We need a six-axis robot arm that carries a pellet extruder and prints plastic parts. The buyers are print shops that run their cells themselves and pay for their own repairs, so whatever wears or needs regular care has to be reachable in the cell with ordinary tools. Between prints they'll take the head off and use the arm for handling. Bare, it has to reach 1,150 mm from the waist axis to the wrist centre and face any direction. Payload is 10 kg with the head included, its centre up to 80 mm out from the tool face. I want 200°/s on the three main axes and repeats within 0.1 mm. If the power fails it must stay where it is, and someone standing beside it must be able to free it.

The cell's deck has M20 anchor points on a 320 mm square. Some customers will use their own pedestals, with M16 threads on a 180 mm square, so both must work. Keep everything fixed to the deck, apart from loose leads, within a 450 mm square centred on the waist. The tool face is ISO 9409-1-31.5-4-M5. There's a frame overhead that you may hang things from, and the controls sit in separate cabinets. Supply is 230 V single phase, 1.6 kW on average at most. Arm, head and mounting together stay under 110 kg. There's pellet dust about, so the arm needs IP40. The head must melt plastics at 230 °C.

We'll build 3,000 a year, and I'd like to make one for €12,000 without the cabinets. We're a machine builder with our own machine shop. We can't heat-treat aluminium here, and all assembly is by hand.

The designer's answer:

**What full stretch asks**

The worst static case is the arm held out level with 10 kg on it. The load's centre is 80 mm beyond the tool face, and the face is 90 mm beyond the wrist centre. So it hangs 0.17 m from the wrist, about 0.60 m from the elbow and 1.17 m from the shoulder. The load alone asks 10 × 9.81 × 1.17 = 115 N m of the shoulder. I estimate another 210 N m for the links, so I plan for 325. The elbow needs about 110 N m on the same basis, and the wrist 10 × 9.81 × 0.17 = 17 N m, or about 18.5 with its own weight.

For reach I put the shoulder 150 mm in front of the waist, then 575 mm of upper arm and 425 mm of forearm with a 40 mm offset: 150 + 575 + √(425² + 40²) = 1,152 mm. With the shoulder above the waist the links would have to be 150 mm longer. That adds 15 N m at the shoulder for the load alone, and more for the metal.

**Six joints without backlash**

Planetary gearboxes are cheaper, but five arc minutes of play at 1,150 mm is 1.7 mm, and I am asked for 0.1. All six axes therefore get strain wave reducers with their own crossed roller bearings. Each motor has a brake and an absolute encoder.

| Axis | Motor | Reduction | Rated torque available | Needed |
|---|---|---|---|---|
| shoulder | 1,500 W | 120 | 4.77 × 120 × 0.65 = 372 N m | 325 |
| elbow | 630 W | 100 | 2.0 × 100 × 0.65 = 130 N m | 110 |
| roll, bend | 150 W | 50 × 1.6 | 0.48 × 80 × 0.63 = 24 N m | 18.5 |

The shoulder's brake holds 5 × 120 = 600 N m, the elbow's 1.9 × 100 = 190, and those of roll and bend 0.48 × 80 = 38 each, so none of them drops in a power cut. One button for all six brakes would drop the arm on whoever is caught under it, if nobody has supported it first. So each brake has its own guarded button on the rear panel, and the board behind them gives shoulder and elbow only short pulses, which let the arm sink in steps; their length has to be tried. Even a step presses on someone underneath, so a sign below the buttons says to support the arm first. Their 24 V comes from the cabinet and would fail with the mains, so a battery of 1.2 Ah backs it there. The relay that opens the brakes in normal running must be fed without this battery, or they could stay open when the motors lose their power, and the arm would drop. All six brakes together take 3 A, which it gives for 1.2 / 3 = 0.4 h at most; even half of that is ample.

Where the motors go is settled by cables and room. A motor on the waist axis would block the middle, and the cables would have to wind round the outside. So the waist motor stands at the rear of the base and drives a hollow reducer by a toothed belt, 22 to 50 teeth. The harness rises through a sleeve with a 38 mm bore, which turns with the turret and keeps the cables off the fast shaft. The forearm roll is hollow in the same way.

At the shoulder I first think of putting the motor in the turret's cheek. The cheek is 55 mm deep and the motor 124 mm long, so the motor goes inside the upper arm's hub, on the axis. The elbow follows suit. A hollow hub in a thin ball bearing carries the far side of each joint and lets the cables in.

At 228°/s the shoulder's wave generator turns at 228 / 6 × 120 = 4,560 rpm, and the elbow's at 5,000. Both are too fast for grease in these sizes, so they run in oil. Drain, level and filling plugs open through holes in the castings, and the oil is changed without taking a joint apart.

**Stopping a waist that turns all the way round**

A fixed pin and lug would cost some of the ±180°. A loose steel collar solves this. The turret's pin runs round the collar's groove, meets its end, and takes the collar along for the last 10°, until six dogs meet urethane buffers at 182°. At the drive's peak of 520 N m each buffer takes 520 / 0.079 / 6 = 1.1 kN. Shoulder and elbow have hardened pins in urethane sleeves. All of these are to be renewed after a crash at speed, which is cheaper than making every link survive one.

**Links at 3,000 a year**

Milling hollow links from solid would turn most of the metal into chips and give open pockets instead of closed boxes. Pressure die casting can't take the sand cores, and its trapped gas blisters in heat treatment. I choose gravity die casting in A356 for eight pieces, treated to T6 at the foundry. This asks for walls of about 7 mm, 1.2° of draft and 2 mm of stock on machined faces. The cost aim decides it, as it also decides that one moulded cover fits both turret cheeks.

The eight M8 screws at the elbow pull with about 25 kN each. Straight under their heads that is 25,000 / 69 mm² = 360 MPa, too much for the casting, so a steel ring spreads it. The shoulder has the same.

The covers are injection moulded in PC-ABS V0. Pulleys, adapters and the waist's motor plate are 6061, turned or milled. The plainer plates are laser cut, among them the two small motor plates, which are steel.

**Keeping heat out of the pellets**

The head stands parallel to the tool face, with its screw 68 mm out. A 20 mm screw is driven at 14 N m by a 250 W motor through 20:1. Its root grows from 11 to 16.5 mm over three turns, which compresses the pellets about (20² − 11²) / (20² − 16.5²) = 2.2 times. Taking 20 MPa at the tip as the worst case, the screw is pushed back with 6.3 kN, and a thrust bearing takes that above the throat. Rated at about 10 kN, it would last only (10 / 6.3)³ × 10⁶ / 7,200 = 550 h at this load without pause. Screws shared with the barrel would mean taking the whole extruder apart for it. So the thrust housing stands on a square foot with four M5 screws of its own, which carry 6.3 / 4 = 1.6 kN each, and four more hold the barrel to the throat from below.

Three 200 W bands heat the barrel, while the throat above must stay cool or the pellets stick. The throat is water-cooled. Under its flange the barrel narrows to 25 mm for 16 mm. With 180 K across it, this neck passes about 42 × 177 × 10⁻⁶ × 180 / 0.016 = 84 W; at the full 32 mm it would be 230 W. A slotted stainless disc parts flange and throat.

**The head's hoses and cables**

Water, power and sensor lines could be clamped along the arm. Then every wrist turn works them, and changing the head means stripping the arm. I hang them in loops from one strap on a wire from the overhead frame. The cables unplug quickly, though the hoses must be pulled from fittings inside the shroud, and nothing is clamped to the arm. The price is range: with the head on, the controller limits every axis, the waist to 5° to 65° and the flange to −75° to 15°, so that the lines stay slack. A key switch gives back the full ranges once the screw motor and thermocouples are unplugged. It doesn't sense the heater plug or the hoses yet, and must. Pulling the hoses off inside the shroud puts hands beside a hot barrel and water over its heaters, so both need couplings outside it that close toward the cabinet and stay open toward the head. Water shut into the throat could boil there and burst a hose. Until a place for these couplings is worked out that stays clear of the plugs and the arm in every pose, a safe change of head is missed.

**Building and mending it**

Shoulder, elbow and flange drives are built on the bench as units and bolted in. The waist motor with its plate and bracket comes out at the rear once the connector box is off and the harness under it is untied. The roll belt has a hatch in the elbow's belly, and the bend belt lies under a side cover. Inside, the harness is tied on both sides of every joint it passes, so no plug takes a joint's motion. 

**Check against the brief**

- Reach 1,152 mm: met. Facing any direction: met by the bare arm, ±180°.
- 10 kg at 80 mm: within rated torque, with link weights estimated, but not yet shown. The shoulder has only 372 / 325 = 1.14 in hand, and what its motor loses to heat inside the closed hub has to be worked out. The head is about 7 kg of the 10.
- Speed: met, with 280, 228 and 300°/s. The motors then turn at 5,300, 4,560 and 5,000 rpm, and may reach 6,000.
- Repeats within 0.1 mm: to be tested.
- Holding in a power cut: met. Freeing it by hand: the cabinet's battery feeds the buttons in a power cut too; the pulses at shoulder and elbow are to be tried.
- Deck: met. The foot has holes on 180 mm, and a steel pad takes it to 320 mm. The furthest fixed point is the power socket, 199 mm behind the waist axis against 225.
- Tool face: met, with four M5 threads and a 5 mm pin on a 31.5 mm circle, and a 40 mm register.
- Taking the head off between prints: missed, as the hoses have no couplings outside the shroud yet.
- Mass: about 99 kg, an estimate to be weighed.
- Supply: 230 V, about 1.4 kW on average, to be measured.
- IP40: to be tested on the arm. The head has open vents.
- 230 °C: to be tested.
- Service with ordinary tools: partly met. The oil, the bend belt and the buffers of shoulder and elbow can be reached; the oil must be changed with the head off, the shoulder at 60° and the elbow at −90°. The waist and roll belts run round the harness, which has to be unplugged and drawn out of them before they can be replaced, and the waist's buffers lie under the turret. For the waist and roll belts the need is missed: the harness needs in-line plugs near both, tied down where no joint moves them and small enough to slip through the belts, and room has to be found for these. The screw's thrust bearing comes out with the shroud off, the heaters switched off and the plastic still soft, in heat-proof gloves: its housing lifts off with drive, screw and bearing, while the barrel stays. The nozzle unscrews from below, and the encoders' battery lies under a side cover of the upper arm. The feed liner, whose edge cuts the pellets, is pressed into the throat and still needs a puller, which can grip under its lower end and draw it upward once thrust housing and barrel are off. May the waist's buffers, which only a crash reaches, stay under the turret?
- €12,000: not costed; quotes are needed before release. Castings, the shared cover and belt drives in place of hollow motors serve it.

Two weak spots remain. With the head on, the hanging lines cut the first layer to a rounded field of roughly 240 by 265 mm at the pad's height, an estimate to be tried; wider parts need a hanger that pays out line. And the whole arm stands on the waist reducer's rollers, which may carry 850 N m of tilt in steady running. The shoulder's peak of 800 N m, with some 70 more from the arm's weight in front of the waist, passes that for moments, at a static safety over 4. The rollers' life in real use has to be worked out; if it falls short, a larger unit must go in, with a wider base column.

The model that follows doesn't have the hose couplings, the harness plugs near the belts, a key switch that senses the heater plug and hoses, a puller for the feed liner or a hanger for wider prints. The first four hold up its release, as do the quotes, the trial of the brake pulses and the points still to be worked out above; the hanger can wait.

design.py (build123d, millimetres) builds the pieces and their assembly, and ends with product, the parts list, where each made piece names the folder of its shop programs. Its other words: bodies: what moves as one, the first standing still; joins: how the copies of a body hold; joints: a tree, each at 0 in the pose drawn; stops: copies that meet at the end of a range; couples: gears, screws, belts and cables; followers: pushed along until they touch; cables: drawn only; order: each copy with the way it comes from, and how far; show: about six seconds of the product at work; stands: false if it is held, hung or bolted down; mounted: what a wall, door or bench holds; pushed: stays until it is moved on; yearly: how many are made in a year; spec: the ratings, loads, sizes and flows of such a product; drives: what moves each axis; tools: tool points with their payload. Part 1 of 6:

FILE: design.py
"""Six-axis arm (reach 1150 mm, payload 10 kg) with a pellet extruder for 3D printing."""

import math
from bisect import bisect
from functools import cache
from itertools import accumulate
from typing import NamedTuple

from build123d import *


# ---------------------------------------------------------------- the chain
SHOULDER_X, SHOULDER_Z = 150, 544
ARM_LENGTH, ELBOW_OFFSET, FOREARM_LENGTH = 575, 40, 425
FLANGE_X = 90  # wrist centre to flange face
PAD_THICK = 19.05
WAIST_ANGLE, SHOULDER_ANGLE, ELBOW_ANGLE = 6, 38.5, 5.5
ROLL_ANGLE, BEND_ANGLE, TWIST_ANGLE = 94.2, -94.3, -45.8
RANGES = {"waist": (-180, 180), "shoulder": (-100, 155), "elbow": (-210, 70),
          "roll": (-270, 270), "bend": (-130, 130), "twist": (-400, 400)}  # the bare arm's
OVERRUN = 3  # degrees that the links stay clear past the ranges of shoulder and elbow, while a buffer is squeezed
# With the head on, the controller's safety unit holds the axes to what the head's lines allow, and stops the drives at these limits. It also
# keeps the head within so many degrees of plumb, and the top of its shroud within so many mm of where the strap hangs plumb
SOFT_LIMITS = {"waist": (5, 65), "shoulder": (0, 90), "elbow": (-45, 55), "roll": (55, 110), "bend": (-100, -58), "twist": (-75, 15)}
HEAD_TILT, HEAD_REACH = 30, 720

# ---------------------------------------------------------------- shop sizes
STOCK = 2  # machining stock on castings
DRAFT, PIN_DRAFT, SHUT_DRAFT = (math.tan(math.radians(angle)) for angle in (1.2, 0.6, 3.2))  # walls; core pins and ribs; where steel shuts on steel
WALL, COVER_WALL, BLEND, CORE_RADIUS = 7, 3, 3, 3
PLAY, WIDE_PLAY = 0.04, 0.12  # comes off every pilot; the second off those over 100
BEARING_GRIP = 0.01  # comes off the bore for an outer ring, and goes on the seat for an inner one
PIN_GRIP = 0.03  # comes off the hole for a stop pin
LEAD_IN = 0.5
GATE_ROOM = 0.6  # beside the edge of a sunk cover, for what is left of its gate
PITCH = {2.5: 0.45, 3: 0.5, 4: 0.7, 5: 0.8, 6: 1, 8: 1.25, 10: 1.5, 16: 2, 26: 1.5}
CLEARANCE = {3: 3.4, 4: 4.5, 5: 5.5, 6: 6.6, 8: 9, 10: 11, 16: 18}
COARSE = {3: 3.6, 4: 4.8}  # ISO 273 coarse, for the long covers
HEADS = {3: (5.5, 2.5), 4: (7, 3), 5: (8.5, 4), 6: (10, 5), 8: (13, 6), 10: (16, 8), 16: (24, 14)}  # ISO 4762: head, key
KEYS = {8: 3, 12: 4, 14: 5, 19: 6, 27: 3, 56: 6}  # shaft: square key to DIN 6885 A; the two hollow shafts take small ones
KEY_HEIGHTS = {3: (1.2, 1.4), 4: (1.5, 1.8), 5: (2, 2.3), 6: (2.5, 2.8)}  # key: what stands out of the shaft, depth of the keyway
# Each axis is at zero where a 4 mm gauge enters both of its links: a pin in reamed holes under the covers at shoulder, elbow and bend,
# a key in milled notches at waist, roll and twist
ZERO_GAUGE, ZERO_DEEP = 4, 5


# ---------------------------------------------------------------- kinds of feature
class Level(NamedTuple):
    """A plane of a piece, and the side of it (1 or -1) that counts as up."""
    plane: Plane
    way: int = 1

    def up(self, height):
        return Level(self.plane.offset(self.way * height), self.way)

    def flip(self):
        return Level(self.plane, -self.way)

    def at(self, u=0, v=0):
        return Plane(self.plane.from_local_coords((u, v, 0)), self.plane.x_dir, self.plane.z_dir * self.way).location


def level(facing, at=0):
    """Points on it are (y, z) for X, (x, z) for Y and (x, y) for Z."""
    plane, sense = {"X": (Plane.YZ, 1), "Y": (Plane.XZ, -1), "Z": (Plane.XY, 1)}[facing[1]]
    return Level(plane.offset(sense * at), sense if facing[0] == "+" else -sense)


class Seat(NamedTuple):
    """A milled face, pocket or bore: its floor, outline and height. A fit has a lead-in at its mouth."""
    floor: Level
    circles: list
    height: float
    kind: str = "pocket"  # or "face", "fit", "bore" (a fit without the lead-in), "back" (faced from behind, through the bore under it)


class Holes(NamedTuple):
    """Holes that go down from a level."""
    top: Level
    points: list
    d: float
    depth: float
    kind: str = "drill"  # or "tap", "ream", "flat"
    fine: float = 0  # the pitch of a fine thread

    def pitch(self):
        return self.fine or PITCH[self.d]


class Tracks(NamedTuple):
    """Round-ended grooves on a circle about Z. Each runs half degrees both ways from its middle."""
    top: Level
    radius: float
    middles: list
    half: float
    wide: float
    deep: float


class Screws(NamedTuple):
    """A set of screws. The level is the joint face and looks toward the heads; grip is what they clamp."""
    face: Level
    points: list
    m: float
    grip: float
    length: float
    standard: str = "ISO4762"

    def tapped(self, depth=None):
        return Holes(self.face, self.points, self.m, depth or self.length - self.grip + 2 * PITCH[self.m], "tap")

    def clear(self):
        return Holes(self.face.up(self.grip), self.points, CLEARANCE[self.m], self.grip + 1)

    def clear_from_behind(self, more=1):
        return Holes(self.face.flip(), self.points, CLEARANCE[self.m], self.grip + more)

    def sunk(self, depth):
        return Holes(self.face.up(self.grip + depth), self.points, HEADS[self.m][0] + 1.5, depth, "flat")

    def places(self):
        return [self.face.up(self.grip).at(*point) for point in self.points]


def polar(radius, angle, centre=(0, 0)):
    return centre[0] + radius * math.cos(math.radians(angle)), centre[1] + radius * math.sin(math.radians(angle))


def ring(d, count, centre=(0, 0), phase=0.5):
    return [polar(d / 2, (k + phase) * 360 / count, centre) for k in range(count)]


def grid(us, vs):
    return [(u, v) for u in us for v in vs]


def disc(d, centre=(0, 0)):
    """Outlines are circles (u, v, radius), anticlockwise, with a band drawn round them."""
    return [(*centre, d / 2)]


def oblong(u0, u1, v0, v1, r):
    return [(u0 + r, v0 + r, r), (u1 - r, v0 + r, r), (u1 - r, v1 - r, r), (u0 + r, v1 - r, r)]


def inset(circles, by):
    return [(u, v, r - by) for u, v, r in circles]


def tangent(a, b):
    """The angle of the outward normal of the straight that runs from circle a to circle b."""
    return math.degrees(math.atan2(b[1] - a[1], b[0] - a[0]) - math.acos((a[2] - b[2]) / math.dist(a[:2], b[:2])))


def rim_points(circles, by, shares, tips=(0, 1)):
    """Screw places inside the rim of an oval: at these shares of both flanks, and at its tips."""
    a, b = inset(circles, by)
    points = []
    for angle in (tangent(a, b), tangent(b, a)):
        p, q = polar(a[2], angle, a), polar(b[2], angle, b)
        points += [(p[0] + (q[0] - p[0]) * s, p[1] + (q[1] - p[1]) * s) for s in shares]
    along = math.degrees(math.atan2(b[1] - a[1], b[0] - a[0]))
    return points + [(polar(-a[2], along, a), polar(b[2], along, b))[k] for k in tips]


# ---------------------------------------------------------------- bought drives
class Reducer(NamedTuple):
    """A strain wave unit. Its flange lies on z = 0; the other link is screwed to its face at z = length."""
    size: int
    ratio: int
    flange: float
    thick: float
    body: float
    length: float
    pilot: float
    face_pilot: float
    outer: tuple  # circle, count, thread, length
    inner: tuple
    grams: float
    shaft: tuple = ()  # belted units: outside, bore, z of the keyed end, z of the shoulder that the pulley stops on

    def flange_screws(self, seat, centre=(0, 0), adapter=0):
        circle, count, m, length = self.outer
        return Screws(seat, ring(circle, count, centre), m, self.thick + adapter, length)

    def face_screws(self, face, grip, centre=(0, 0)):
        circle, count, m, length = self.inner
        return Screws(face, ring(circle, count, centre), m, grip, length)


class Motor(NamedTuple):
    """An AC servo motor. Its face lies on z = 0 and its shaft points up: a ground land up to a shoulder, then the keyed and tapped end."""
    side: float
    pilot: float
    circle: float
    m: float
    flange: float
    shaft: float
    out: float
    land: float
    shoulder: float
    end_thread: float
    stator: float
    brake: float
    encoder: float
    watts: int
    brake_torque: float
    grams: float
    top_rpm: int = 6000

    def encoder_radius(self):
        return min(0.3 * self.side, 24)

    def screws(self, face, length, centre=(0, 0)):
        return Screws(face.flip(), ring(self.circle, 4, centre), self.m, self.flange, length)

    def plug(self, side):
        """The middle of the power (1) or encoder (-1) socket, beside the encoder."""
        return Vector(self.encoder_radius() + 7, 6 * side, -self.stator - self.brake - 5)


class Belt(NamedTuple):
    """An HTD belt stage."""
    pitch: int
    pinion: int
    wheel: int
    length: int
    width: int
    cord: float  # pitch line above the pulley's tips
    groove: float
    depth: float
    tip: float  # radius on the teeth's tips

    def radius(self, teeth):
        return teeth * self.pitch / math.tau - self.cord

    def centres(self):
        """From length = 2 C + pi (D + d) / 2 + (D - d)^2 / 4 C, with the pitch diameters."""
        run, step = self.length - (self.pinion + self.wheel) * self.pitch / 2, (self.wheel - self.pinion) * self.pitch / math.pi
        return (run + math.sqrt(run ** 2 - 2 * step ** 2)) / 4


# The waist's rollers may carry a tilt of 850 N m all day; the shoulder's peak passes that for moments, at a static safety over 4.
WAIST_GEAR = Reducer(40, 50, 170, 25, 140, 52, 120, 100, (158, 12, 6, 35), (122, 12, 6, 25), 6500, (56, 46, -36, -5.5))
SHOULDER_GEAR = Reducer(40, 120, 160, 20, 127, 60, 110, 100, (144, 12, 6, 45), (68, 8, 10, 30), 5000)
ELBOW_GEAR = Reducer(32, 100, 138, 18, 113, 52, 90, 80, (125, 12, 6, 40), (55, 8, 8, 25), 3200)
ROLL_GEAR = Reducer(20, 50, 90, 14, 72, 34, 60, 52, (82, 12, 3, 20), (62, 12, 3, 14), 1200, (27, 21, 80, 60.5))
BEND_GEAR = Reducer(17, 50, 80, 10, 64, 22, 40, 42, (73, 8, 3, 16), (54, 8, 3, 12), 640, (12, 0, 40, 31))
TWIST_GEAR = Reducer(14, 80, 73, 9, 56, 27, 42, 54, (65, 6, 3, 20), (47, 6, 3, 8), 460)
PILOT_HIGH = 2.5
WAIST_MOTOR = Motor(80, 70, 90, 5, 8, 19, 35, 25, 5.5, 6, 76, 26, 22, 1100, 4, 3600)
SHOULDER_MOTOR = Motor(100, 95, 115, 6, 8, 19, 35, 25, 16, 6, 76, 26, 22, 1500, 5, 5400)
ELBOW_MOTOR = Motor(60, 50, 70, 4, 7, 14, 30, 20, 14, 5, 68, 24, 18, 630, 1.9, 2000)
SMALL_MOTOR = Motor(40, 30, 46, 3, 5, 8, 24, 12, 6, 3, 60, 18, 14, 150, 0.48, 800)
TWIST_MOTOR = Motor(40, 30, 46, 3, 5, 8, 18.5, 12, 8, 3, 48, 18, 14, 100, 0.35, 680, 8000)
WAIST_BELT = Belt(5, 22, 50, 325, 15, 0.57, 3.175, 2.2, 0.4)
ROLL_BELT = Belt(3, 30, 48, 303, 6, 0.38, 1.984, 1.3, 0.2)
BEND_BELT = Belt(3, 20, 32, 420, 6, 0.38, 1.984, 1.3, 0.2)
BELT_TRAVEL = 2  # each way, for a motor that tensions its belt
PULLEY_RIM, PULLEY_SPARE, BELT_BACK = 2, 1, 1.3
SHAFT_FLAT, SET_SCREW = 0.5, 5
GRIND_STOCK = 0.15


class Adapter(NamedTuple):
    """The turned plate between a motor and the reducer on its shaft. The reducer lies on z = 0."""
    gear: Reducer
    motor: Motor
    thick: float
    spigot: float
    boss: float
    seal: tuple  # outside, width
    screw: float
    end_screw: tuple  # length, standard
    ports: tuple = ()  # oil baths: the angles of the drain, level and filling ports

    def motor_screws(self):
        return self.motor.screws(level("+Z", -self.thick - self.boss), self.screw)

    def shaft_screws(self):
        """Through its washer, this screw draws the wave generator onto the shaft's shoulder."""
        m = self.motor.end_thread
        return Screws(level("+Z", CAM_SHARE * self.gear.length + CAM_HUB), [(0, 0)], m, m / 2, *self.end_screw)

    def oil_ports(self, out=0, seat=None):
        """The flats on the rim that the plugs seal on, or levels so far outside them; with a seat, as they lie in the link."""
        frame, r = seat.up(self.thick).at() if seat else Location(), self.gear.flange / 2 - OIL_FLAT + out
        return [Level(Plane(frame * Rot(0, 0, angle) * level("+X", r).at(0, -self.thick / 2))) for angle in self.ports]

    def oil_windows(self, seat):
        """Holes in the link's wall, in which the plugs' heads lie and through which a hose nipple goes in."""
        return [Holes(port, [(0, 0)], OIL_WINDOW, 4 * WALL) for port in self.oil_ports(4 * WALL, seat)]


class Hub(NamedTuple):
    """The hollow journal on the side of a joint that has no reducer. Its flange lies on z = 0."""
    bearing: tuple  # bore, outside, width
    neck: float
    reach: float
    bore: float
    flange: float
    circle: float
    m: float
    screw: float

    def screws(self, face, centre=(0, 0)):
        return Screws(face, ring(self.circle, 4, centre), self.m, HUB_FLANGE, self.screw)


SHOULDER_ADAPTER = Adapter(SHOULDER_GEAR, SHOULDER_MOTOR, 12, 132, 6, (35, 7), 18, (16, "ISO4762"), (240, 180, 120))
ELBOW_ADAPTER = Adapter(ELBOW_GEAR, ELBOW_MOTOR, 12, 88, 4, (30, 7), 14, (14, "ISO4762"), (240, 300, 330))
TWIST_ADAPTER = Adapter(TWIST_GEAR, TWIST_MOTOR, 4, 56, 6, (18, 3), 10, (8, "ISO7380"))
CAM_SHARE, CAM_HUB = 0.27, 2  # a wave generator's share of its unit's length, and how far its hub stands out at each end
OIL_BATHS = (SHOULDER_GEAR, ELBOW_GEAR)  # in oil these two may run at 5600 and 7000 rpm; the others are greased
# The oil is changed from outside, with the shoulder at 60 and the elbow at -90 degrees. Both drains then point down, and each bath is filled
# until it runs from its level port, which leaves three quarters of the room to air that takes up the oil's swelling
OIL_PLUG, OIL_RING, OIL_FLAT, OIL_WAY, OIL_WELL, OIL_WINDOW = (6, 8), (6.2, 10, 1), 1.5, 4, 6, 11.5
# Steel rings spread the face screws' 40 kN (M10) and 25 kN (M8) to 130 and 105 MPa on the T6 castings. At a friction of 0.15 the shoulder
# then grips 1630 N m and the elbow 820, twice their peaks
PRESSURE_RING, SHOULDER_RING, ELBOW_RING = 4.76, (42, 94), (34, 76)
ORING_CORD = 1.5
HUB_FLANGE = 4
SHOULDER_HUB = Hub((100, 125, 13), 104, 9, 90, 128, 117, 4, 10)  # bearing 6820
ELBOW_HUB = Hub((80, 100, 10), 84, 9, 72, 106, 96, 4, 10)  # bearing 6816
WRIST_HUB = Hub((25, 37, 7), 28, 8, 19, 46, 38, 3, 10)  # bearing 6805

# ---------------------------------------------------------------- pad and base
PAD_HALF, PAD_EAR, PAD_EAR_FROM = 148, 185, 92
PAD_ANCHOR, ANCHOR_HOLE = 160, 22
FOOT_HALF, FOOT_THICK, BASE_RADIUS, BASE_TOP = 110, 24, 105, 235
BASE_REAR, BOX_HALF, BOX_DEPTH, BOX_LOW, BOX_TOP = -115, 66, 57, 12, 226
WAIST_SEAT, LEDGE, BASE_FLOOR = 220, 15, 16
HATCH_X, HATCH_HALF, HATCH_LOW, HATCH_TOP = 86, 52, 42, 204
HATCH_WINDOW, MOTOR_WINDOW = 35, oblong(-48, 48, 19, WAIST_SEAT - LEDGE, 10)
SHEET, THIN_SHEET = 3.04, 1.52
FOOT_BOLTS = Screws(level("+Z"), grid((-90, 90), (-90, 90)), 16, FOOT_THICK + 3, 45)
FOOT_DOWELS = [(66, -98), (66, 98)]
BOTTOM_PLATE = 176
BOTTOM_SCREWS = Screws(level("-Z", 5), ring(163, 6), 4, THIN_SHEET, 10, "ISO7380")
HATCH_SCREWS = Screws(level("+X", HATCH_X), grid((-44, 44), (56, 123, 190)), 4, 3, 10)
BOX_OUTLINE, BOX_RIBS, BOX_FRAME, BOX_RIB_END = oblong(-BOX_HALF, BOX_HALF, BOX_LOW, BOX_TOP, 12), (3, 14), (26, 52), 14
BOX_WINDOW = oblong(-48, 48, BOX_LOW + 10, BOX_TOP - 10, 4)
BOX_SCREWS = Screws(level("-X", BASE_REAR), grid((-55, 55), (30, 118, 206)), 5, BOX_DEPTH + SHEET, 70)
BOX_WEBS = grid((-51, 51), (36, 112, 124, 200))
PANEL = level("-X", BASE_REAR - BOX_DEPTH - SHEET)
POWER_SOCKET_Z, SIGNAL_SOCKET_Z = 52, 104
POWER_SOCKET_SCREWS = Screws(PANEL, grid((-35, 35), (POWER_SOCKET_Z - 16, POWER_SOCKET_Z + 16)), 3, 4, 8)
SIGNAL_SOCKET_SCREWS = Screws(PANEL, ring(36, 4, (0, SIGNAL_SOCKET_Z)), 3, 4, 8)
GLAND_SEAT, GLAND_AT, GLAND_LONG = level("-Y", -66), (-88, 84), 54
GLAND_PITCH, BUTTON_PITCH = 1.5, 0.75  # M16 x 1.5 to EN 60423, and the M10 x 0.75 of a 10 mm push button
BUTTONS, BUTTON_NUT = grid((-38.75, -23.25, -7.75, 7.75, 23.25, 38.75), (200,)), (12, 3)  # one for each brake, on the connector plate
RELEASE_SIGN = oblong(-46, 46, 134, 171, 3)
WAIST_FLANGE_SCREWS = WAIST_GEAR.flange_screws(level("+Z", WAIST_SEAT))
WAIST_MOTOR_FACE, WAIST_MOTOR_AT, WAIST_PLATE = level("+Z", 168), (-WAIST_BELT.centres(), 0), 12
WAIST_MOTOR_SCREWS = WAIST_MOTOR.screws(WAIST_MOTOR_FACE, 16, WAIST_MOTOR_AT)
# The motor's plate slides in slots on a bracket, which lies flat on the base's rear face. Two jack screws tension the belt
WAIST_BRACKET, WAIST_BRACKET_HALF, PLATE_EAR, PLATE_WASHER = 28, 61, 10, (5.3, 10, 1)
WAIST_BRACKET_SCREWS = Screws(level("-X", BASE_REAR), grid((-55, 55), (146, 162)), 5, WAIST_BRACKET, 40)
WAIST_PLATE_SCREWS = Screws(WAIST_MOTOR_FACE, grid((BASE_REAR - 22, BASE_REAR - 8), (-33, 33)), 5, WAIST_PLATE + PLATE_WASHER[2], 25)
JACK_SCREWS = Screws(level("-X", BASE_REAR), grid((-54, 54), (174,)), 5, 16, 16, "ISO4026")
WAIST_BELT_Z = 194
# The waist's stop. Six of the reducer's screws clamp a steel ring on its flange; the ring's ground rim is the land of the waist seal. A steel
# collar floats on the ring, with six dogs in its tracks. The turret's pin runs in the collar's groove, meets its end, and takes the collar along
# until all dogs meet urethane buffers, at 182 degrees. The drive's peak puts 6.6 kN on the pin and 1.1 kN (12 MPa) on each buffer, and the
# collar leans on the reducer's body, not on the tracks' walls. Like the other stops it is renewed after a crash at speed
STOP_FLOOR, STOP_RING_HIGH, STOP_SKIRT, SEAL_LAND, HEAD_ROOM = WAIST_FLANGE_SCREWS.face.up(WAIST_GEAR.thick), 16, 9, 175, 8
TRACK_RADIUS, TRACK_WIDE, TRACK_DEEP, STOP_TRAVEL, WAIST_BUFFER_HIGH = WAIST_GEAR.outer[0] / 2, 12, 10, 10, 9
COLLAR_HIGH, COLLAR_PLAY, STOP_GAP, DOG_LONG, DOG_FLANK, GROOVE_BRIDGE = 10.5, 0.2, 0.5, 12, 7, 10
STOP_RADIUS, TURRET_PIN, TURRET_PIN_OUT, TURRET_PIN_BOSS = 78.5, (12, 32), 6, oblong(68.5, 110, -15, 15, 6)
WAIST_SHORT_SCREWS = WAIST_FLANGE_SCREWS._replace(points=WAIST_FLANGE_SCREWS.points[::2])  # one lies under each track
STOP_RING_SCREWS = WAIST_FLANGE_SCREWS._replace(points=WAIST_FLANGE_SCREWS.points[1::2], grip=WAIST_GEAR.thick + STOP_RING_HIGH - HEAD_ROOM, length=45)
TRACKS = [math.degrees(math.atan2(y, x)) for x, y in WAIST_SHORT_SCREWS.points]
TRACK_END = STOP_TRAVEL + math.degrees((DOG_LONG + TRACK_WIDE) / 2 / TRACK_RADIUS)
WAIST_BUFFERS = [polar(TRACK_RADIUS, middle + side * TRACK_END) for middle in TRACKS for side in (-1, 1)]
LUG_THICK, LUG_REACH = 2, 14  # a ring lug on its toothed washer
BASE_EARTH_SCREWS = Screws(level("-X", BASE_REAR), [(55, 84)], 4, LUG_THICK, 10)
PANEL_EARTH_SCREWS = Screws(PANEL.up(-SHEET), [(40, 112)], 4, SHEET, 12, "ISO7380")
BOARD_THICK, SPACER_HIGH, RELEASE_SPACER = 1.6, 6, 7
BRAKE_BOARD, BRAKE_BOARD_Z = (84, 56), 152
RELEASE_PLUGS = {"supply": (0, -17), "brakes": (22, -17)}

# ---------------------------------------------------------------- turret
SHOULDER = (SHOULDER_X, SHOULDER_Z)
CHEEK = [(-14, 395, 103), (*SHOULDER, 84)]
CHEEK_IN, CHEEK_OUT = -100, -155
CHEEK_COVER = (4, 20, 21, (165, 3.5))  # skirt, depth, bevel, crease
SKIRT_Z, TURRET_FLOOR = BASE_TOP + 1.5, 12
TURRET_TOP = 393  # the upper arm's back clears it to the end of the overrun
TURRET_FAR, SUPPORT_FLOOR, TURRET_SUPPORT_HIGH, SUPPORT_RIM = 80, 8, 32, 7
# z, x from and to, y from and to, fullness
TURRET_ROWS = [(SKIRT_Z - STOCK, -102, 102, -102, 102, 2), (256, -102, 102, -102, 102, 2), (290, -103, 103, -110, 103, 2.4),
               (335, -101, 101, -122, 104, 3.2), (375, -97, 96, -126, 104, 3.8), (TURRET_TOP + 5, -91, 90, -126, 104, 4)]
WAIST_LUG, LUG_HOLE, LUG_END, TOP_WINDOW = oblong(43, 57, 239, 257, 3), (50, 248), -120, 136  # the lug takes a measuring target
TURRET_PASSAGE, TURRET_WINDOW = (-8, 348), (-2, 392)
WAIST_FACE = level("+Z", WAIST_SEAT + WAIST_GEAR.length)
WAIST_FACE_SCREWS = WAIST_GEAR.face_screws(WAIST_FACE, TURRET_FLOOR)
TURRET_EARTH_SCREWS = Screws(WAIST_FACE.up(TURRET_FLOOR), [polar(59, 150)], 4, LUG_THICK, 10)
WAIST_SEAL, SHOULDER_SEAL, ELBOW_SEAL, ROLL_SEAL = (189, 7), (146, 8), (128, 7), (100, 6)  # outside, width; slim, made to order
SHOULDER_SEAT = level("-Y", -66)
SHOULDER_FACE = SHOULDER_SEAT.up(SHOULDER_ADAPTER.thick + SHOULDER_GEAR.length)
SHOULDER_WEB = 13
SHOULDER_FACE_SCREWS = SHOULDER_GEAR.face_screws(SHOULDER_FACE, SHOULDER_WEB + PRESSURE_RING, SHOULDER)
TOP_PLATE = oblong(-82, 82, -81, 76, 24)
TOP_SCREWS = Screws(level("+Z", TURRET_TOP), grid((-66, 66), (-66, 60)), 4, THIN_SHEET, 10, "ISO7380")
TURRET_COVER_POINTS = rim_points(CHEEK, 9, (0, 0.42, 0.9))
TURRET_COVER_SCREWS = Screws(level("-Y", CHEEK_OUT), TURRET_COVER_POINTS, 4, 4, 10)
TURRET_FAR_COVER_SCREWS = Screws(level("+Y", TURRET_FAR + TURRET_SUPPORT_HIGH), TURRET_COVER_POINTS, 4, 4, 10)
TURRET_SUPPORT_SCREWS = Screws(level("+Y", TURRET_FAR), [(-66, 384), (-62, 350), (-44, 322), (28, 328), (48, 354), (56, 384)], 6, SUPPORT_FLOOR, 18)
TURRET_DOWELS = [(-46, 384), (34, 384)]
SHOULDER_HUB_SCREWS = SHOULDER_HUB.screws(level("+Y", TURRET_FAR + SUPPORT_FLOOR), SHOULDER)
SHOULDER_STOP, ELBOW_STOP, BUFFER_HIGH, STOP_PIN_IN = (16, 26), (12, 20), 15, 30  # a hardened pin and its urethane sleeve
SHOULDER_BUFFERS = [polar(100, angle, SHOULDER) for angle in (-91, -147)]
WAIST_ZERO, SHOULDER_ZERO, ELBOW_ZERO, BEND_ZERO = 99, 74, 57, 36  # how far from its axis each gauge stands

# ---------------------------------------------------------------- upper arm: x runs to the elbow, z to its back
ELBOW = (ARM_LENGTH, 0)
HUB_RADIUS, HUB_NEAR, HUB_FAR = 87, CHEEK_IN + 1.5, TURRET_FAR - 1
# x; z of front and back, and their half width; then y, lower and upper edge of the near flank and of the far flank, which sweep out into the fork
BEAM_ROWS = [(10, -72, 83, 59, -75, -56, 61, 75, -56, 61), (80, -54, 93, 52, -73, -31, 66, 73, -31, 66),
             (160, -38, 95, 45, -73, -8, 62, 70, -10, 62), (220, -35, 94, 42, -82, 0, 56, 70, -4, 58),
             (265, -36, 93, 41, -93, 2, 51, 75, 0, 46), (306, -39, 92, 40, -116, -2, 50, 101, 8, 40),
             (340, -43, 91, 40, -128, -18, 66, 107, 8, 40), (385, -49, 90, 40, -128, -31, 74, 95, 6, 40),
             (450, -58, 85, 40, -128, -43, 72, 75, -20, 50), (520, -62, 73, 40, -128, -54, 66, 75, -20, 50)]
FORK = [(362, 24, 56), (*ELBOW, 74)]
FORK_COVER = (9, 26, 14, (60, 3.5))  # skirt, depth, bevel, crease
FORK_IN, FORK_OUT, FORK_FAR, FORK_GAP, ARM_SUPPORT_HIGH = -91.5, -124, 71, 146, 37
# Along the roll axis, radius: the forearm folds into a scoop at each end of the elbow's overrun, however it is rolled
SCOOP_ROWS, CROTCH_RADIUS = [(60, 58), (125, 66), (160, 72), (205, 81), (250, 82), (420, 82)], 36
SHOULDER_LUG, HUB_PAD = oblong(66, 101, -26, 26, 5), oblong(-8, 10, -99, -80, 3)
CHEEK_POCKET = [(446, -20, 12), (466, -24, 12), (486, 0, 12), (458, 46, 12), (446, 48, 12)]
FEED_RIBS = [(1, -80, 12), (1, 80, 12), (423, 36, 11)]  # inside, across the arm: they feed the far bearing seat and the support's bed
ARM_PASSAGE, CABLE_WAY = (366, 24), 50
SHOULDER_FLANGE_SCREWS = SHOULDER_GEAR.flange_screws(SHOULDER_SEAT, adapter=SHOULDER_ADAPTER.thick)
ELBOW_SEAT = level("-Y", -49)
ELBOW_FACE = ELBOW_SEAT.up(ELBOW_ADAPTER.thick + ELBOW_GEAR.length)
ELBOW_FACE_SCREWS = ELBOW_GEAR.face_screws(ELBOW_FACE, ELBOW_FACE.plane.origin.Y - FORK_OUT + PRESSURE_RING, ELBOW)
ARM_COVER_POINTS = rim_points(FORK, 7.5, (0.15, 0.6, 1), tips=(1,))
ARM_COVER_SCREWS = Screws(level("-Y", FORK_OUT), ARM_COVER_POINTS, 4, 10, 16)
ARM_FAR_COVER_SCREWS = Screws(level("+Y", FORK_FAR + ARM_SUPPORT_HIGH), ARM_COVER_POINTS, 4, 10, 16)
ARM_SUPPORT_SCREWS = Screws(level("+Y", FORK_FAR), [(330, 8), (330, 40), (408, -5), (400, 51)], 6, SUPPORT_FLOOR, 18)
ARM_DOWELS = [(388, -7), (384, 54)]
ELBOW_HUB_SCREWS = ELBOW_HUB.screws(level("+Y", FORK_FAR + SUPPORT_FLOOR), ELBOW)
ELBOW_BUFFERS = [polar(89, angle, ELBOW) for angle in (154, 206)]
POSITION_BOARD, POSITION_BOARD_AT = (72, 76), (480, 10)
POSITION_PLUGS = {"battery": (-30, -25), "shoulder": (-30, -12), "waist": (-30, 4), "signal": (-30, 20),
                  "roll": (30, -21), "twist": (30, -7), "bend": (30, 7), "elbow": (30, 21)}
ARM_TRAY = level("+Y", FORK_FAR + SUPPORT_FLOOR)
BATTERY_SCREWS = Screws(ARM_TRAY, [(428, -17), (428, 53)], 3, 2, 8)
ARM_STUD_SCREWS = Screws(level("-Y", FORK_OUT), [(336, 38), (338, 0)], 4, 15, 25)
ARM_PAD_X, ARM_PAD_Z, CLAMP_PAD_HALF, CLAMP_HOLES = 345, 94, 26, (-16, 16)

# ---------------------------------------------------------------- elbow housing: x runs to the wrist
ROLL_AXIS = (0, ELBOW_OFFSET)
HOUSING_REAR, NOSE_X, NECK_RADIUS, ELBOW_COVER_DEPTH = -78, 127, 55, 28
BOSS_RADIUS, BOSS_NEAR, BOSS_FAR = 76, FORK_IN + 1.5, FORK_FAR - 1
# x, z from and to, y from and to, fullness
HOUSING_ROWS = [(HOUSING_REAR - 4, -84, 95, -63, 63, 2.6), (-20, -85, 95, -65, 65, 2.6), (45, -84, 95, -63, 63, 2.55), (70, -76, 95, -60, 60, 2.4),
                (94, -46, 95, -57, 57, 2.15), (116, -19, 95, -55, 55, 2), (NOSE_X + 4, -15, 95, -55, 55, 2)]
ELBOW_FLANGE_SCREWS = ELBOW_GEAR.flange_screws(ELBOW_SEAT, adapter=ELBOW_ADAPTER.thick)
ROLL_FACE = level("-X", NOSE_X + 1 - ROLL_GEAR.length)
ROLL_FACE_SCREWS = ROLL_GEAR.face_screws(ROLL_FACE, 8, ROLL_AXIS)
REAR_WINDOW = [(-18, -52, 23), (18, -52, 23), (0, 45, 39)]
ELBOW_COVER_SCREWS = Screws(level("-X", HOUSING_REAR), grid((-49, 49), (-38, 49)), 4, 10, 16)
ROLL_MOTOR_FACE, ROLL_MOTOR_AT, ROLL_BELT_X = level("+X", 31.5), (0, ELBOW_OFFSET - ROLL_BELT.centres()), 53.5
ROLL_PLATE = 6.35
ROLL_MOTOR_SCREWS = SMALL_MOTOR.screws(ROLL_MOTOR_FACE, 10, ROLL_MOTOR_AT)
ROLL_PLATE_SCREWS = Screws(ROLL_MOTOR_FACE.up(ROLL_PLATE).flip(), grid((-29, 29), ROLL_MOTOR_AT[1:]), 5, ROLL_PLATE, 16)
BELT_HATCH, BELT_WINDOW = oblong(34, 80, -39, 39, 6), oblong(40, 72, -20, 20, 7)  # the roll belt is fitted and tried through it
BELT_LID, BELT_HATCH_RIM = [(38 + GATE_ROOM, -34, 4), (50, -24, 12), (62, -11, 13), (62, 11, 13), (50, 24, 12), (38 + GATE_ROOM, 34, 4)], 2
BELT_LID_NOTCH = oblong(31, 40, -22, 22, 1)  # room for the motor plate
BELT_HATCH_SCREWS = Screws(level("-Z", -72), grid((48,), (-28, 28)), 3, 3, 8)
HOUSING_PAD_X, HOUSING_PAD_Z = -62, 100
ELBOW_LUG = [(*polar(radius, 20), 13) for radius in (66, 80)]

# ---------------------------------------------------------------- forearm and wrist: the origin is the wrist centre
NECK_X = NOSE_X + 1 - FOREARM_LENGTH
FOREARM_NOSE, FOREARM_CHEST, FOREARM_END = (-250, 0, 31), (-205, 0, 48), (0, 0, 46)
FOREARM_SIDE = [FOREARM_NOSE, FOREARM_CHEST, FOREARM_END, FOREARM_CHEST]
NECK_SWELL = [(NECK_X + 11, NECK_RADIUS), (-250, 66.5), (-195, 77)]  # x, radius: the round neck swells until the flat sides take over
FOREARM_COVER, THIN_WALL = (3, 17, 13), 2.5  # skirt, depth, bevel
COVER_NOSE, BELT_COVER_CREST, CABLE_COVER_CREST = 3.5, -165, -208  # each cover rises from so much at the neck to its full depth at this x
COVER_DIMPLES, DIMPLE_D, DIMPLE_DEEP = grid((-148,), (-29, 29)), 6, 0.8
NECK_GROOVE, NECK_GROOVE_ANGLE, NECK_GROOVE_DEEP = NECK_X + 9, 42, 2
FOREARM_HALF, WRIST_HALF, WRIST_GAP, FOREARM_STEP = 55, 38, 98, -150
ROLL_FLANGE_SCREWS = ROLL_GEAR.flange_screws(level("-X", NECK_X))
FOREARM_PLATE = [(-246, 0, 37), (-178, -31, 6), (-178, 31, 6)]
FOREARM_PLATE_SCREWS = Screws(level("+Z", 53), [(-263, -26), (-263, 26), (-178, -31), (-178, 31)], 3, SHEET, 8)
AIR_MARKS, PLUG_MARKS = grid((-234,), (-21, -7, 7, 21)), [(-210, 0), (-192, -16), (-192, 16)]
NECK_LUG, NECK_LUG_END, NECK_LUG_HOLE = oblong(NECK_X - 2, NECK_X + 11, -9, 9, 3), 63, (NECK_X + 5, 0)  # the two lugs take measuring targets
CABLE_WINDOW, PLATE_WINDOW = oblong(-250, FOREARM_STEP - 12, -26, 26, 20), oblong(-252, -190, -22, 22, 10)
FOREARM_COVER_POINTS = rim_points([FOREARM_CHEST, FOREARM_END], 6, (0.17, 0.43, 0.83), tips=()) + rim_points([FOREARM_NOSE, FOREARM_CHEST], 6, (0,), tips=())
BELT_COVER_SCREWS = Screws(level("+Y", FOREARM_HALF), FOREARM_COVER_POINTS, 3, 3, 8)
CABLE_COVER_SCREWS = Screws(level("-Y", -FOREARM_HALF), FOREARM_COVER_POINTS, 3, 3, 8)
BEND_SEAT = level("+Y", 27)
BEND_FLANGE_SCREWS = BEND_GEAR.flange_screws(BEND_SEAT)
BEND_FACE_SCREWS = BEND_GEAR.face_screws(BEND_SEAT.up(BEND_GEAR.length), 6)
BEND_MOTOR_FACE, BEND_MOTOR_AT, BEND_BELT_Y = level("+Y", 43), (-BEND_BELT.centres(), 0), 62
BEND_MOTOR_SCREWS = SMALL_MOTOR.screws(BEND_MOTOR_FACE, 8, BEND_MOTOR_AT)
BEND_PLATE_SCREWS = Screws(BEND_MOTOR_FACE, [(BEND_MOTOR_AT[0] - 33, 0), (BEND_MOTOR_AT[0] + 29, 0)], 4, SHEET, 10)
FOREARM_SUPPORT_SCREWS = Screws(level("-Y", -WRIST_HALF - 1), grid((-141, -108), (-26, 26)), 4, 10, 16)
FOREARM_DOWELS = [(-125, -26), (-125, 26)]
WRIST_HUB_SCREWS = WRIST_HUB.screws(level("-Y", -WRIST_HALF - WRIST_HUB.reach))
WRIST_RADIUS, WRIST_NOSE, TWIST_SEAT = 45, 37.5, level("+X", 47)
WRIST_OPENING, TWIST_ZERO_ANGLE = oblong(-28, 21, -50, 50, 10), 60  # the twist motor is plugged through the opening
WRIST_COVER_SCREWS = Screws(level("-X", -29), grid((-3,), (-30, 30)), 3, 2, 8, "ISO7380")
TWIST_FLANGE_SCREWS = TWIST_GEAR.flange_screws(TWIST_SEAT, adapter=TWIST_ADAPTER.thick)
# Tool flange to ISO 9409-1-31.5-4-M5; its face is z = 0
FLANGE_THICK, FLANGE_D, REGISTER, REGISTER_HIGH, RECESS, TOOL_CIRCLE, TOOL_PIN = 12, 58, 40, 6, 20, 31.5, 5
TWIST_FACE_SCREWS = TWIST_GEAR.face_screws(level("+Z", -FLANGE_THICK), 3)  # their heads are sunk, and leave the whole register free

# ---------------------------------------------------------------- head: z is the feed screw's axis, +y looks at the flange
TOOL_AT, TOOL_Y, TOOL_RECESS, TOOL_SLOT_DEEP, ADAPTER_Y, BACK_THICK = (28, 0), 68, 4, 7, 56, 9.5
BACK_Y = ADAPTER_Y - BACK_THICK
SHROUD_HALF, SHROUD_TOP, SHROUD_LOW, SHROUD_BEND, FLAP_LENGTH, FLAP_ANGLE, FLAP_TAPER = 44, 140, -196, 2, 48, 18, 8
BACK_HALF = SHROUD_HALF - THIN_SHEET
BACK_POCKETS, BACK_FLOOR, ADAPTER_WINDOW = ((-182, -134), (-122, -74), (76, 126)), 2.5, oblong(-28, -4, -36, 48, 8)
HEAD_DOWEL, ADAPTER_DOWELS, THROAT_DOWELS = (5, 12), [(9, -43), (9, 58)], [(0, -53), (0, 3)]
TOOL_SCREWS = Screws(level("-Y", TOOL_Y), ring(TOOL_CIRCLE, 4, TOOL_AT), 5, 5, 12)
HEAD_SCREWS = Screws(level("-Y", ADAPTER_Y), grid((-35.5, 35.5), (-48, 60)), 5, BACK_THICK, 25)
THROAT_HALF, THROAT_LOW, THROAT_TOP, FEED_Z, FEED_BORE = 30, -60, 10, -39, 22
THROAT_SCREWS = Screws(level("+Y", BACK_Y), grid((-23, 23), (-50, -4)), 5, 4, 12)
WATER_PORTS, WATER_Z = [(-13, 37), (13, 37)], -28
SCREW_D, SCREW_PLAY, SCREW_LEAD, SCREW_LAND, SCREW_FLANK = 20, 0.12, 20, 3, 15
FLIGHT_TOP, FLIGHT_END, RUN_OUT, SCREW_TIP, SHANK_D, SHANK_TOP = -4, -210, 5, -217, 14, 48
# Root and z at both ends of the taper, which compresses 2.2 to 1 over three turns, all within the heated length
FEED_ROOT, METERING_ROOT = (11, -120), (16.5, -180)
LINER_D, LINER_GRIP, LINER_LOW, LINER_TOP, LINER_WINDOW = 28, 0.05, THROAT_LOW + 3.5, THROAT_TOP - 2.5, oblong(-9, 9, -42, -10, 5)
KEY, KEY_LENGTH, (KEY_OUT, KEYWAY) = KEYS[SHANK_D], 14, KEY_HEIGHTS[KEYS[SHANK_D]]
THRUST, THRUST_WASHER = (15, 28, 9), 3  # bearing 51102
THRUST_COLLAR, THRUST_RELIEF = (24, 3), 29  # the screw's collar backs the raceway, and the turning washer runs free in the relief
BREAK_THICK, BARREL_D, BARREL_FLANGE, BARREL_END, NOZZLE_TIP, NOZZLE_BORE = 3, 32, 8, -231, -262, 2
BREAK_SLOT, BREAK_GAP = 25, 0.8
BARREL_NECK, NECK_LENGTH = 25, 16  # it keeps the heat from the throat
NOZZLE_THREAD, NOZZLE_IN, NOZZLE_NOSE, NOZZLE_CHANNEL, NOZZLE_FLATS = 26, 20, (23.5, 5), 6, 27
NOZZLE_SEAT = BARREL_END + NOZZLE_IN
HEATERS, HEATER_HIGH, HEATER_TURN = (-122, -172, -222), 34, 130
TIE_CIRCLE, GEARBOX_Z, GEARBOX_PILOT, MOTOR_SIDE, MOTOR_HIGH, MOTOR_CAP = 47, 76, 35, 57, 92, 20
COUPLING_D, COUPLING_LOW, COUPLING_TOP, COUPLING_SCREW_Z = 28, 30, 68, (39, 59)
COUPLING_SCREWS = Screws(level("+X", SHANK_D / 2 + KEY_OUT), grid((0,), COUPLING_SCREW_Z), 4, 5, 5, "ISO4026")  # they bear on the keys
BARREL_SCREWS = Screws(level("-Z", THROAT_LOW), ring(TIE_CIRCLE, 4), 5, BREAK_THICK + BARREL_FLANGE, 25)
THRUST_BODY, THRUST_FOOT = 58, (80, 15)  # the housing's diameter; diameter and height of its foot, which is then milled square
THRUST_SCREWS = Screws(level("+Z", THROAT_TOP), grid((-25, 25), (-25, 25)), 5, THRUST_FOOT[1], 25)
GEARBOX_SCREWS = Screws(level("-Z", GEARBOX_Z), ring(TIE_CIRCLE, 4, phase=0), 5, 52, 60)
FEED_MOTOR_SCREWS = Screws(level("+Z", SHROUD_TOP), grid((-23.57, 23.57), (-23.57, 23.57)), 4, 6, 12)  # NEMA 23
FEED_WAY = Level(Plane((0, 0, FEED_Z), (0, 1, 0), (1, 0, 1)))
CHUTE_FLANGE, CHUTE_MOUTH = 29, Level(Plane((70, 0, 55), (0, 1, 0), (1, 0, 1)))
CHUTE_ENTRY, CHUTE_BORES, CHUTE_FOOT = Vector(THROAT_HALF, 0, FEED_Z + THROAT_HALF - 1.5), (18, 32), (-40, 28)
GATE_FLAT = 1  # comes off the edge of the chute's flange, where its gate is cut
CHUTE_WAY = Plane(CHUTE_ENTRY, (0, 1, 0), CHUTE_MOUTH.plane.origin - CHUTE_ENTRY).location
CHUTE_SCREWS = Screws(level("+X", THROAT_HALF), grid((-23, 23), (-34, -10)), 4, 4, 10, "ISO7380")  # they pass under the thrust housing's
HOPPER_SCREWS = Screws(CHUTE_MOUTH.flip(), grid((-24, 24), (-20, 4)), 4, 4, 10)
SHROUD_NOTCH = (-21, -23, 76)  # y from, z from and to
VENTS = [[(-16, 94), (3, 94), (-16, 113)], [(16, 126), (-3, 126), (16, 107)], [(-16, 126), (-16, 119), (9, 94), (16, 94), (16, 101), (-9, 126)]]
SIDE_VENTS = [[(u, z - 84) for u, z in vent] for vent in VENTS]
# x and z of the middle, diameter, lean
HOPPER_ROWS = [(91, 80, 52, 39), (116, 118, 83, 25), (132, 168, 105, 11), (137, 208, 110, 5), (138, 244, 110, 3)]
HOPPER_NECK, HOPPER_WALL, HOPPER_SOCKET, GLUE_GAP = 38, 2.5, 7, 0.1
INSERT_D, INSERT_LONG = 5, 6
HOPPER_TOP = Vector(HOPPER_ROWS[-1][0], 0, HOPPER_ROWS[-1][1])
HOPPER_WAY = Pos(HOPPER_TOP) * Rot(0, (HOPPER_TOP - CHUTE_MOUTH.plane.origin).get_angle(Vector(0, 0, 1)), 0)
SHROUD_SCREW_Z = (-186, -172, -140, -126, -76, -62, 124)

SHROUD_SCREWS = [Screws(level(way, side * BACK_HALF), grid((BACK_Y + BACK_THICK / 2,), SHROUD_SCREW_Z), 3, THIN_SHEET, 8, "ISO7380")
                 for way, side in (("-X", -1), ("+X", 1))]
FAN_AT, FAN_SIDE, FAN_THICK, GUARD_THICK = (22, 66), 40, 10, 1.5
FAN_SCREWS = Screws(level("-X", -SHROUD_HALF), [(FAN_AT[0] + s, FAN_AT[1] + s) for s in (-16, 16)], 3, FAN_THICK + GUARD_THICK, 18)
EDGE_GUARD = (4, 44)  # y from and to
BARREL_EARTH_SCREWS = Screws(level("-Z", THROAT_LOW - BREAK_THICK - BARREL_FLANGE), [(-25, 0)], 4, LUG_THICK, 8)
THROAT_EARTH_SCREWS = Screws(level("-X", -THROAT_HALF), [(8, -52)], 4, LUG_THICK, 8)

# ---------------------------------------------------------------- what holds the cables
HARNESS_HALF, POST_HALF, POST_FOOT, POST_SPAN, TIE_WIDE, TIE_THICK = (11.8, 5.5), 6, 3, 16.5, 4.8, 1.2
POST_HIGH, ARM_POST_HIGH = 12.5, 25.5
BASE_POST_AT, TURRET_POST_AT, TURRET_POST_TURN, ARM_POST_AT = (-48, 0), (62, 435), -39, (402, 22)
BASE_POST_SCREWS = Screws(BOTTOM_SCREWS.face, ring(2 * POST_SPAN, 2, BASE_POST_AT), 4, THIN_SHEET, 10, "ISO7380")
TURRET_POST_SCREWS = Screws(SHOULDER_HUB_SCREWS.face, ring(2 * POST_SPAN, 2, TURRET_POST_AT, TURRET_POST_TURN / 180), 4, POST_FOOT, 10)
ARM_POST_SCREWS = Screws(ARM_TRAY, ring(2 * POST_SPAN, 2, ARM_POST_AT), 4, POST_FOOT, 10)
ARM_HARNESS_HALF, ELBOW_HARNESS_HALF, ROLL_HARNESS_HALF = (HARNESS_HALF[0], 6.9), (9.1, 3.55), (3.55, 4.05)
ELBOW_SADDLE, FOREARM_SADDLE_X, WRIST_TIE_X = (HOUSING_REAR + 7, 0, 66), -212, 10
ELBOW_BRIDGE_SCREWS = Screws(ELBOW_COVER_SCREWS.face, grid((-47, 47), (22,)), 4, 4, 12)
FOREARM_BRIDGE_SCREWS = Screws(CABLE_COVER_SCREWS.face, grid((FOREARM_SADDLE_X,), (-33, 33)), 4, POST_FOOT, 10)
COIL_RADIUS, COIL_PITCH, COIL_TURNS, COIL_END = 22, 8.6, 3, FOREARM_SADDLE_X - 22
CLIP_BORE, CLIP_WALL, CLIP_REACH = 8, 1, 11
WRIST_CLIP_SCREWS = Screws(CABLE_COVER_SCREWS.face, [(-125, -CLIP_REACH)], 4, 2 * CLIP_WALL, 8)
HEATER_CLIP_SCREWS = Screws(level("-X", -THROAT_HALF), [(10, 2)], 4, 2 * CLIP_WALL, 8)

# ---------------------------------------------------------------- where the lines are tied as they leave the head: point, way, across
TIED_HOSES = ((-48, 24, SHROUD_TOP + 24), (-1, -1, 0), (0, 0, 1))
TIED_CABLES = ((52, -6, SHROUD_TOP + 12), (0, -1, -0.35), (0, -0.35, 1))
TIED_LEADS = ((-110, -10, SHROUD_TOP), (-0.7, -0.6, -0.35), (0.35, 0, -0.7))
PAIR_APART = 6.2

# ---------------------------------------------------------------- what hangs beside the arm, over the pad
HANG_POINT, WIRE_END = Vector(403, -186, 1127), Vector(544, -100, 1285)  # a strap round all lines, on a wire from the cell's frame
BUNDLE_D, STRAP_LONG, WIRE_D, WIRE_LOOP = 20, 92, 1.5, 5
BUNCH_PLUG, BUNCH_LEADS = (32, 28, 34), (14, 120)  # the top plug; how far down the leads enter the plugs
HOOD_ROWS = [(BUNCH_PLUG[2], 39, 34), (64, 39, 34), (94, 28, 26)]  # down from the top, width, depth
HOOD_LATCH, HOOD_GLAND = (14, 3, 22, 58), (22, 12)  # width, thickness, from and to; across flats, height
HOOD_BOOT, HOOD_SLEEVE, BUNCH_BORE = (20, 11, 28), (9, 176), 5.5  # root, tip, length; across, its end down from the top
HEATER_CABLE, SOCKET_KNEE, SOCKET_ANGLE = 9, 50, 45
SOCKET_D, SOCKET_HEEL, SOCKET_NECK, SOCKET_BOOT = 24, 32, 14, (19, 13, 32)  # the boot's root, tip and length
BOOT_GROOVES, BOOT_GROOVE = 4, (2, 1.2)  # width, depth


# ================================================================ shapes that many pieces use
def band(circles):
    """The face inside a band drawn round these circles."""
    if len(circles) == 1:
        return Face(Wire.make_circle(circles[0][2], Plane((*circles[0][:2], 0))))
    edges = []
    for k, here in enumerate(circles):
        after = circles[(k + 1) % len(circles)]
        arrive, leave = tangent(circles[k - 1], here), tangent(here, after)
        middle = arrive + (leave - arrive) % 360 / 2
        edges.append(Edge.make_three_point_arc(*(polar(here[2], angle, here) for angle in (arrive, middle, leave))))
        edges.append(Edge.make_line(polar(here[2], leave, here), polar(after[2], leave, after)))
    return Face(Wire(edges))


def prism(base, circles, height):
    return Solid.extrude(base.plane * band(circles), base.plane.z_dir * base.way * height)


def stack(base, *layers):
    """A ruled solid through layers (height, outline)."""
    return Solid.make_loft([(base.up(height).plane * band(circles)).outer_wire() for height, circles in layers], ruled=True)


def drafted(parting, circles, low, high, draft=DRAFT):
    """An outline on a parting, drawn in toward both ends."""
    return stack(parting, *((height, inset(circles, abs(height) * draft)) for height in sorted({low, 0, high})))


def half_section(points, radius=0):
    """A face of (radius, z) points, to be revolved about Z; its corners may be rounded."""
    face = Face(Wire.make_polygon([(r, 0, z) for r, z in points]))
    return face.fillet_2d(radius, [corner for corner in face.vertices() if corner.X]) if radius else face


def cushion(base, circles, height):
    """A cored room with rounded edges."""
    room = prism(base, circles, height)
    return room.fillet(CORE_RADIUS, room.edges().filter_by(base.plane))


def valleys(part, region):
    """The sharp inside edges of a part that lie in a region."""
    sides = {}
    for face in part.faces():
        for edge in face.edges():
            if region.is_inside(edge @ 0.5):
                sides.setdefault(edge, []).append(face.normal_at(edge @ 0.5))
    return [edge for edge, (a, *b) in sides.items() if b and a.dot(b[0]) < 0.95 and part.is_inside(edge @ 0.5 + (a - b[0]).normalized() * 0.3)]


def rounded_section(x, y0, y1, z0, z1, fullness):
    """An oval across X: fullness 2 is an ellipse, 4 nearly square. Both halves lean in from the parting, z = 0."""
    middle, half, edges = (y0 + y1) / 2, (y1 - y0) / 2, []
    for high in (z1, z0):
        lean = 1.3 * DRAFT * abs(high)
        turns = [k * math.pi / 400 for k in range(401)]
        rise = [abs(math.sin(t)) ** (2 / fullness) if 0 < k < 400 else 0 for k, t in enumerate(turns)]
        fine = [Vector(x, middle + (half - lean * r) * math.copysign(abs(math.cos(t)) ** (2 / fullness), math.cos(t)), high * r)
                for t, r in zip(turns, rise)]
        run = [0, *accumulate((b - a).length for a, b in zip(fine, fine[1:]))]
        spots = [(bisect(run, run[-1] * k / 12) - 1, run[-1] * k / 12) for k in range(1, 12)]
        points = [fine[0], *(fine[i] + (fine[i + 1] - fine[i]) * ((s - run[i]) / (run[i + 1] - run[i])) for i, s in spots), fine[-1]]
        ways = [Vector(0, -lean, way * high).normalized() * (run[-1] / 12) for way in (1, -1)]
        edges.append(Edge.make_spline(points, ways, parameters=list(range(13)), scale=False))
    return Wire(edges)


def even_rows(rows, count=14):
    """Rows at even steps, on curves that pass through the given ones without overshoot."""
    steps = [b[0] - a[0] for a, b in zip(rows, rows[1:])]
    rates = [[(v - u) / h for u, v in zip(a, b)] for a, b, h in zip(rows, rows[1:], steps)]
    slopes = [rates[0], *([2 * p * q / (p + q) if p * q > 0 else 0 for p, q in zip(a, b)] for a, b in zip(rates, rates[1:])), rates[-1]]
    for i in range(count):
        x = rows[0][0] + i * sum(steps) / (count - 1)
        k = min(bisect([row[0] for row in rows], x), len(steps)) - 1
        t, h = (x - rows[k][0]) / steps[k], steps[k]
        yield [(1 + 2 * t) * (1 - t) ** 2 * a + t * (1 - t) ** 2 * h * p + t * t * (3 - 2 * t) * b + t * t * (t - 1) * h * q
               for a, b, p, q in zip(rows[k], rows[k + 1], slopes[k], slopes[k + 1])]


def flowing(rows, plane, wall=0):
    """A smooth body through rows along the plane's x; with a wall, the room inside it."""
    rows = list(even_rows(rows))
    sections = []
    for k, row in enumerate(rows):
        a, b = rows[max(k - 1, 0)], rows[min(k + 1, len(rows) - 1)]
        sides = [row[i] + wall * math.hypot(1, (b[i] - a[i]) / (b[0] - a[0])) * (1 if i % 2 else -1) for i in range(1, 5)]
        sections.append(plane * rounded_section(row[0], *sides, row[5]))
    return Solid.make_loft(sections)


def block(x0, x1, y0, y1, z0, z1):
    return Solid.make_box(x1 - x0, y1 - y0, z1 - z0, Plane((x0, y0, z0)))


def end_draft(end):
    """What is taken off an end that lies along the pull, so that it falls away from the parting, y = 0."""
    origin, out = end.plane.origin, end.plane.z_dir * end.way
    across = out.cross(Vector(0, 1, 0)) * 300
    corners = [origin - across + Vector(0, y, 0) + out * h for y, h in ((0, 0), (130, -130 * DRAFT), (130, 20), (-130, 20), (-130, -130 * DRAFT))]
    return Solid.extrude(Face(Wire.make_polygon(corners)), across * 2)
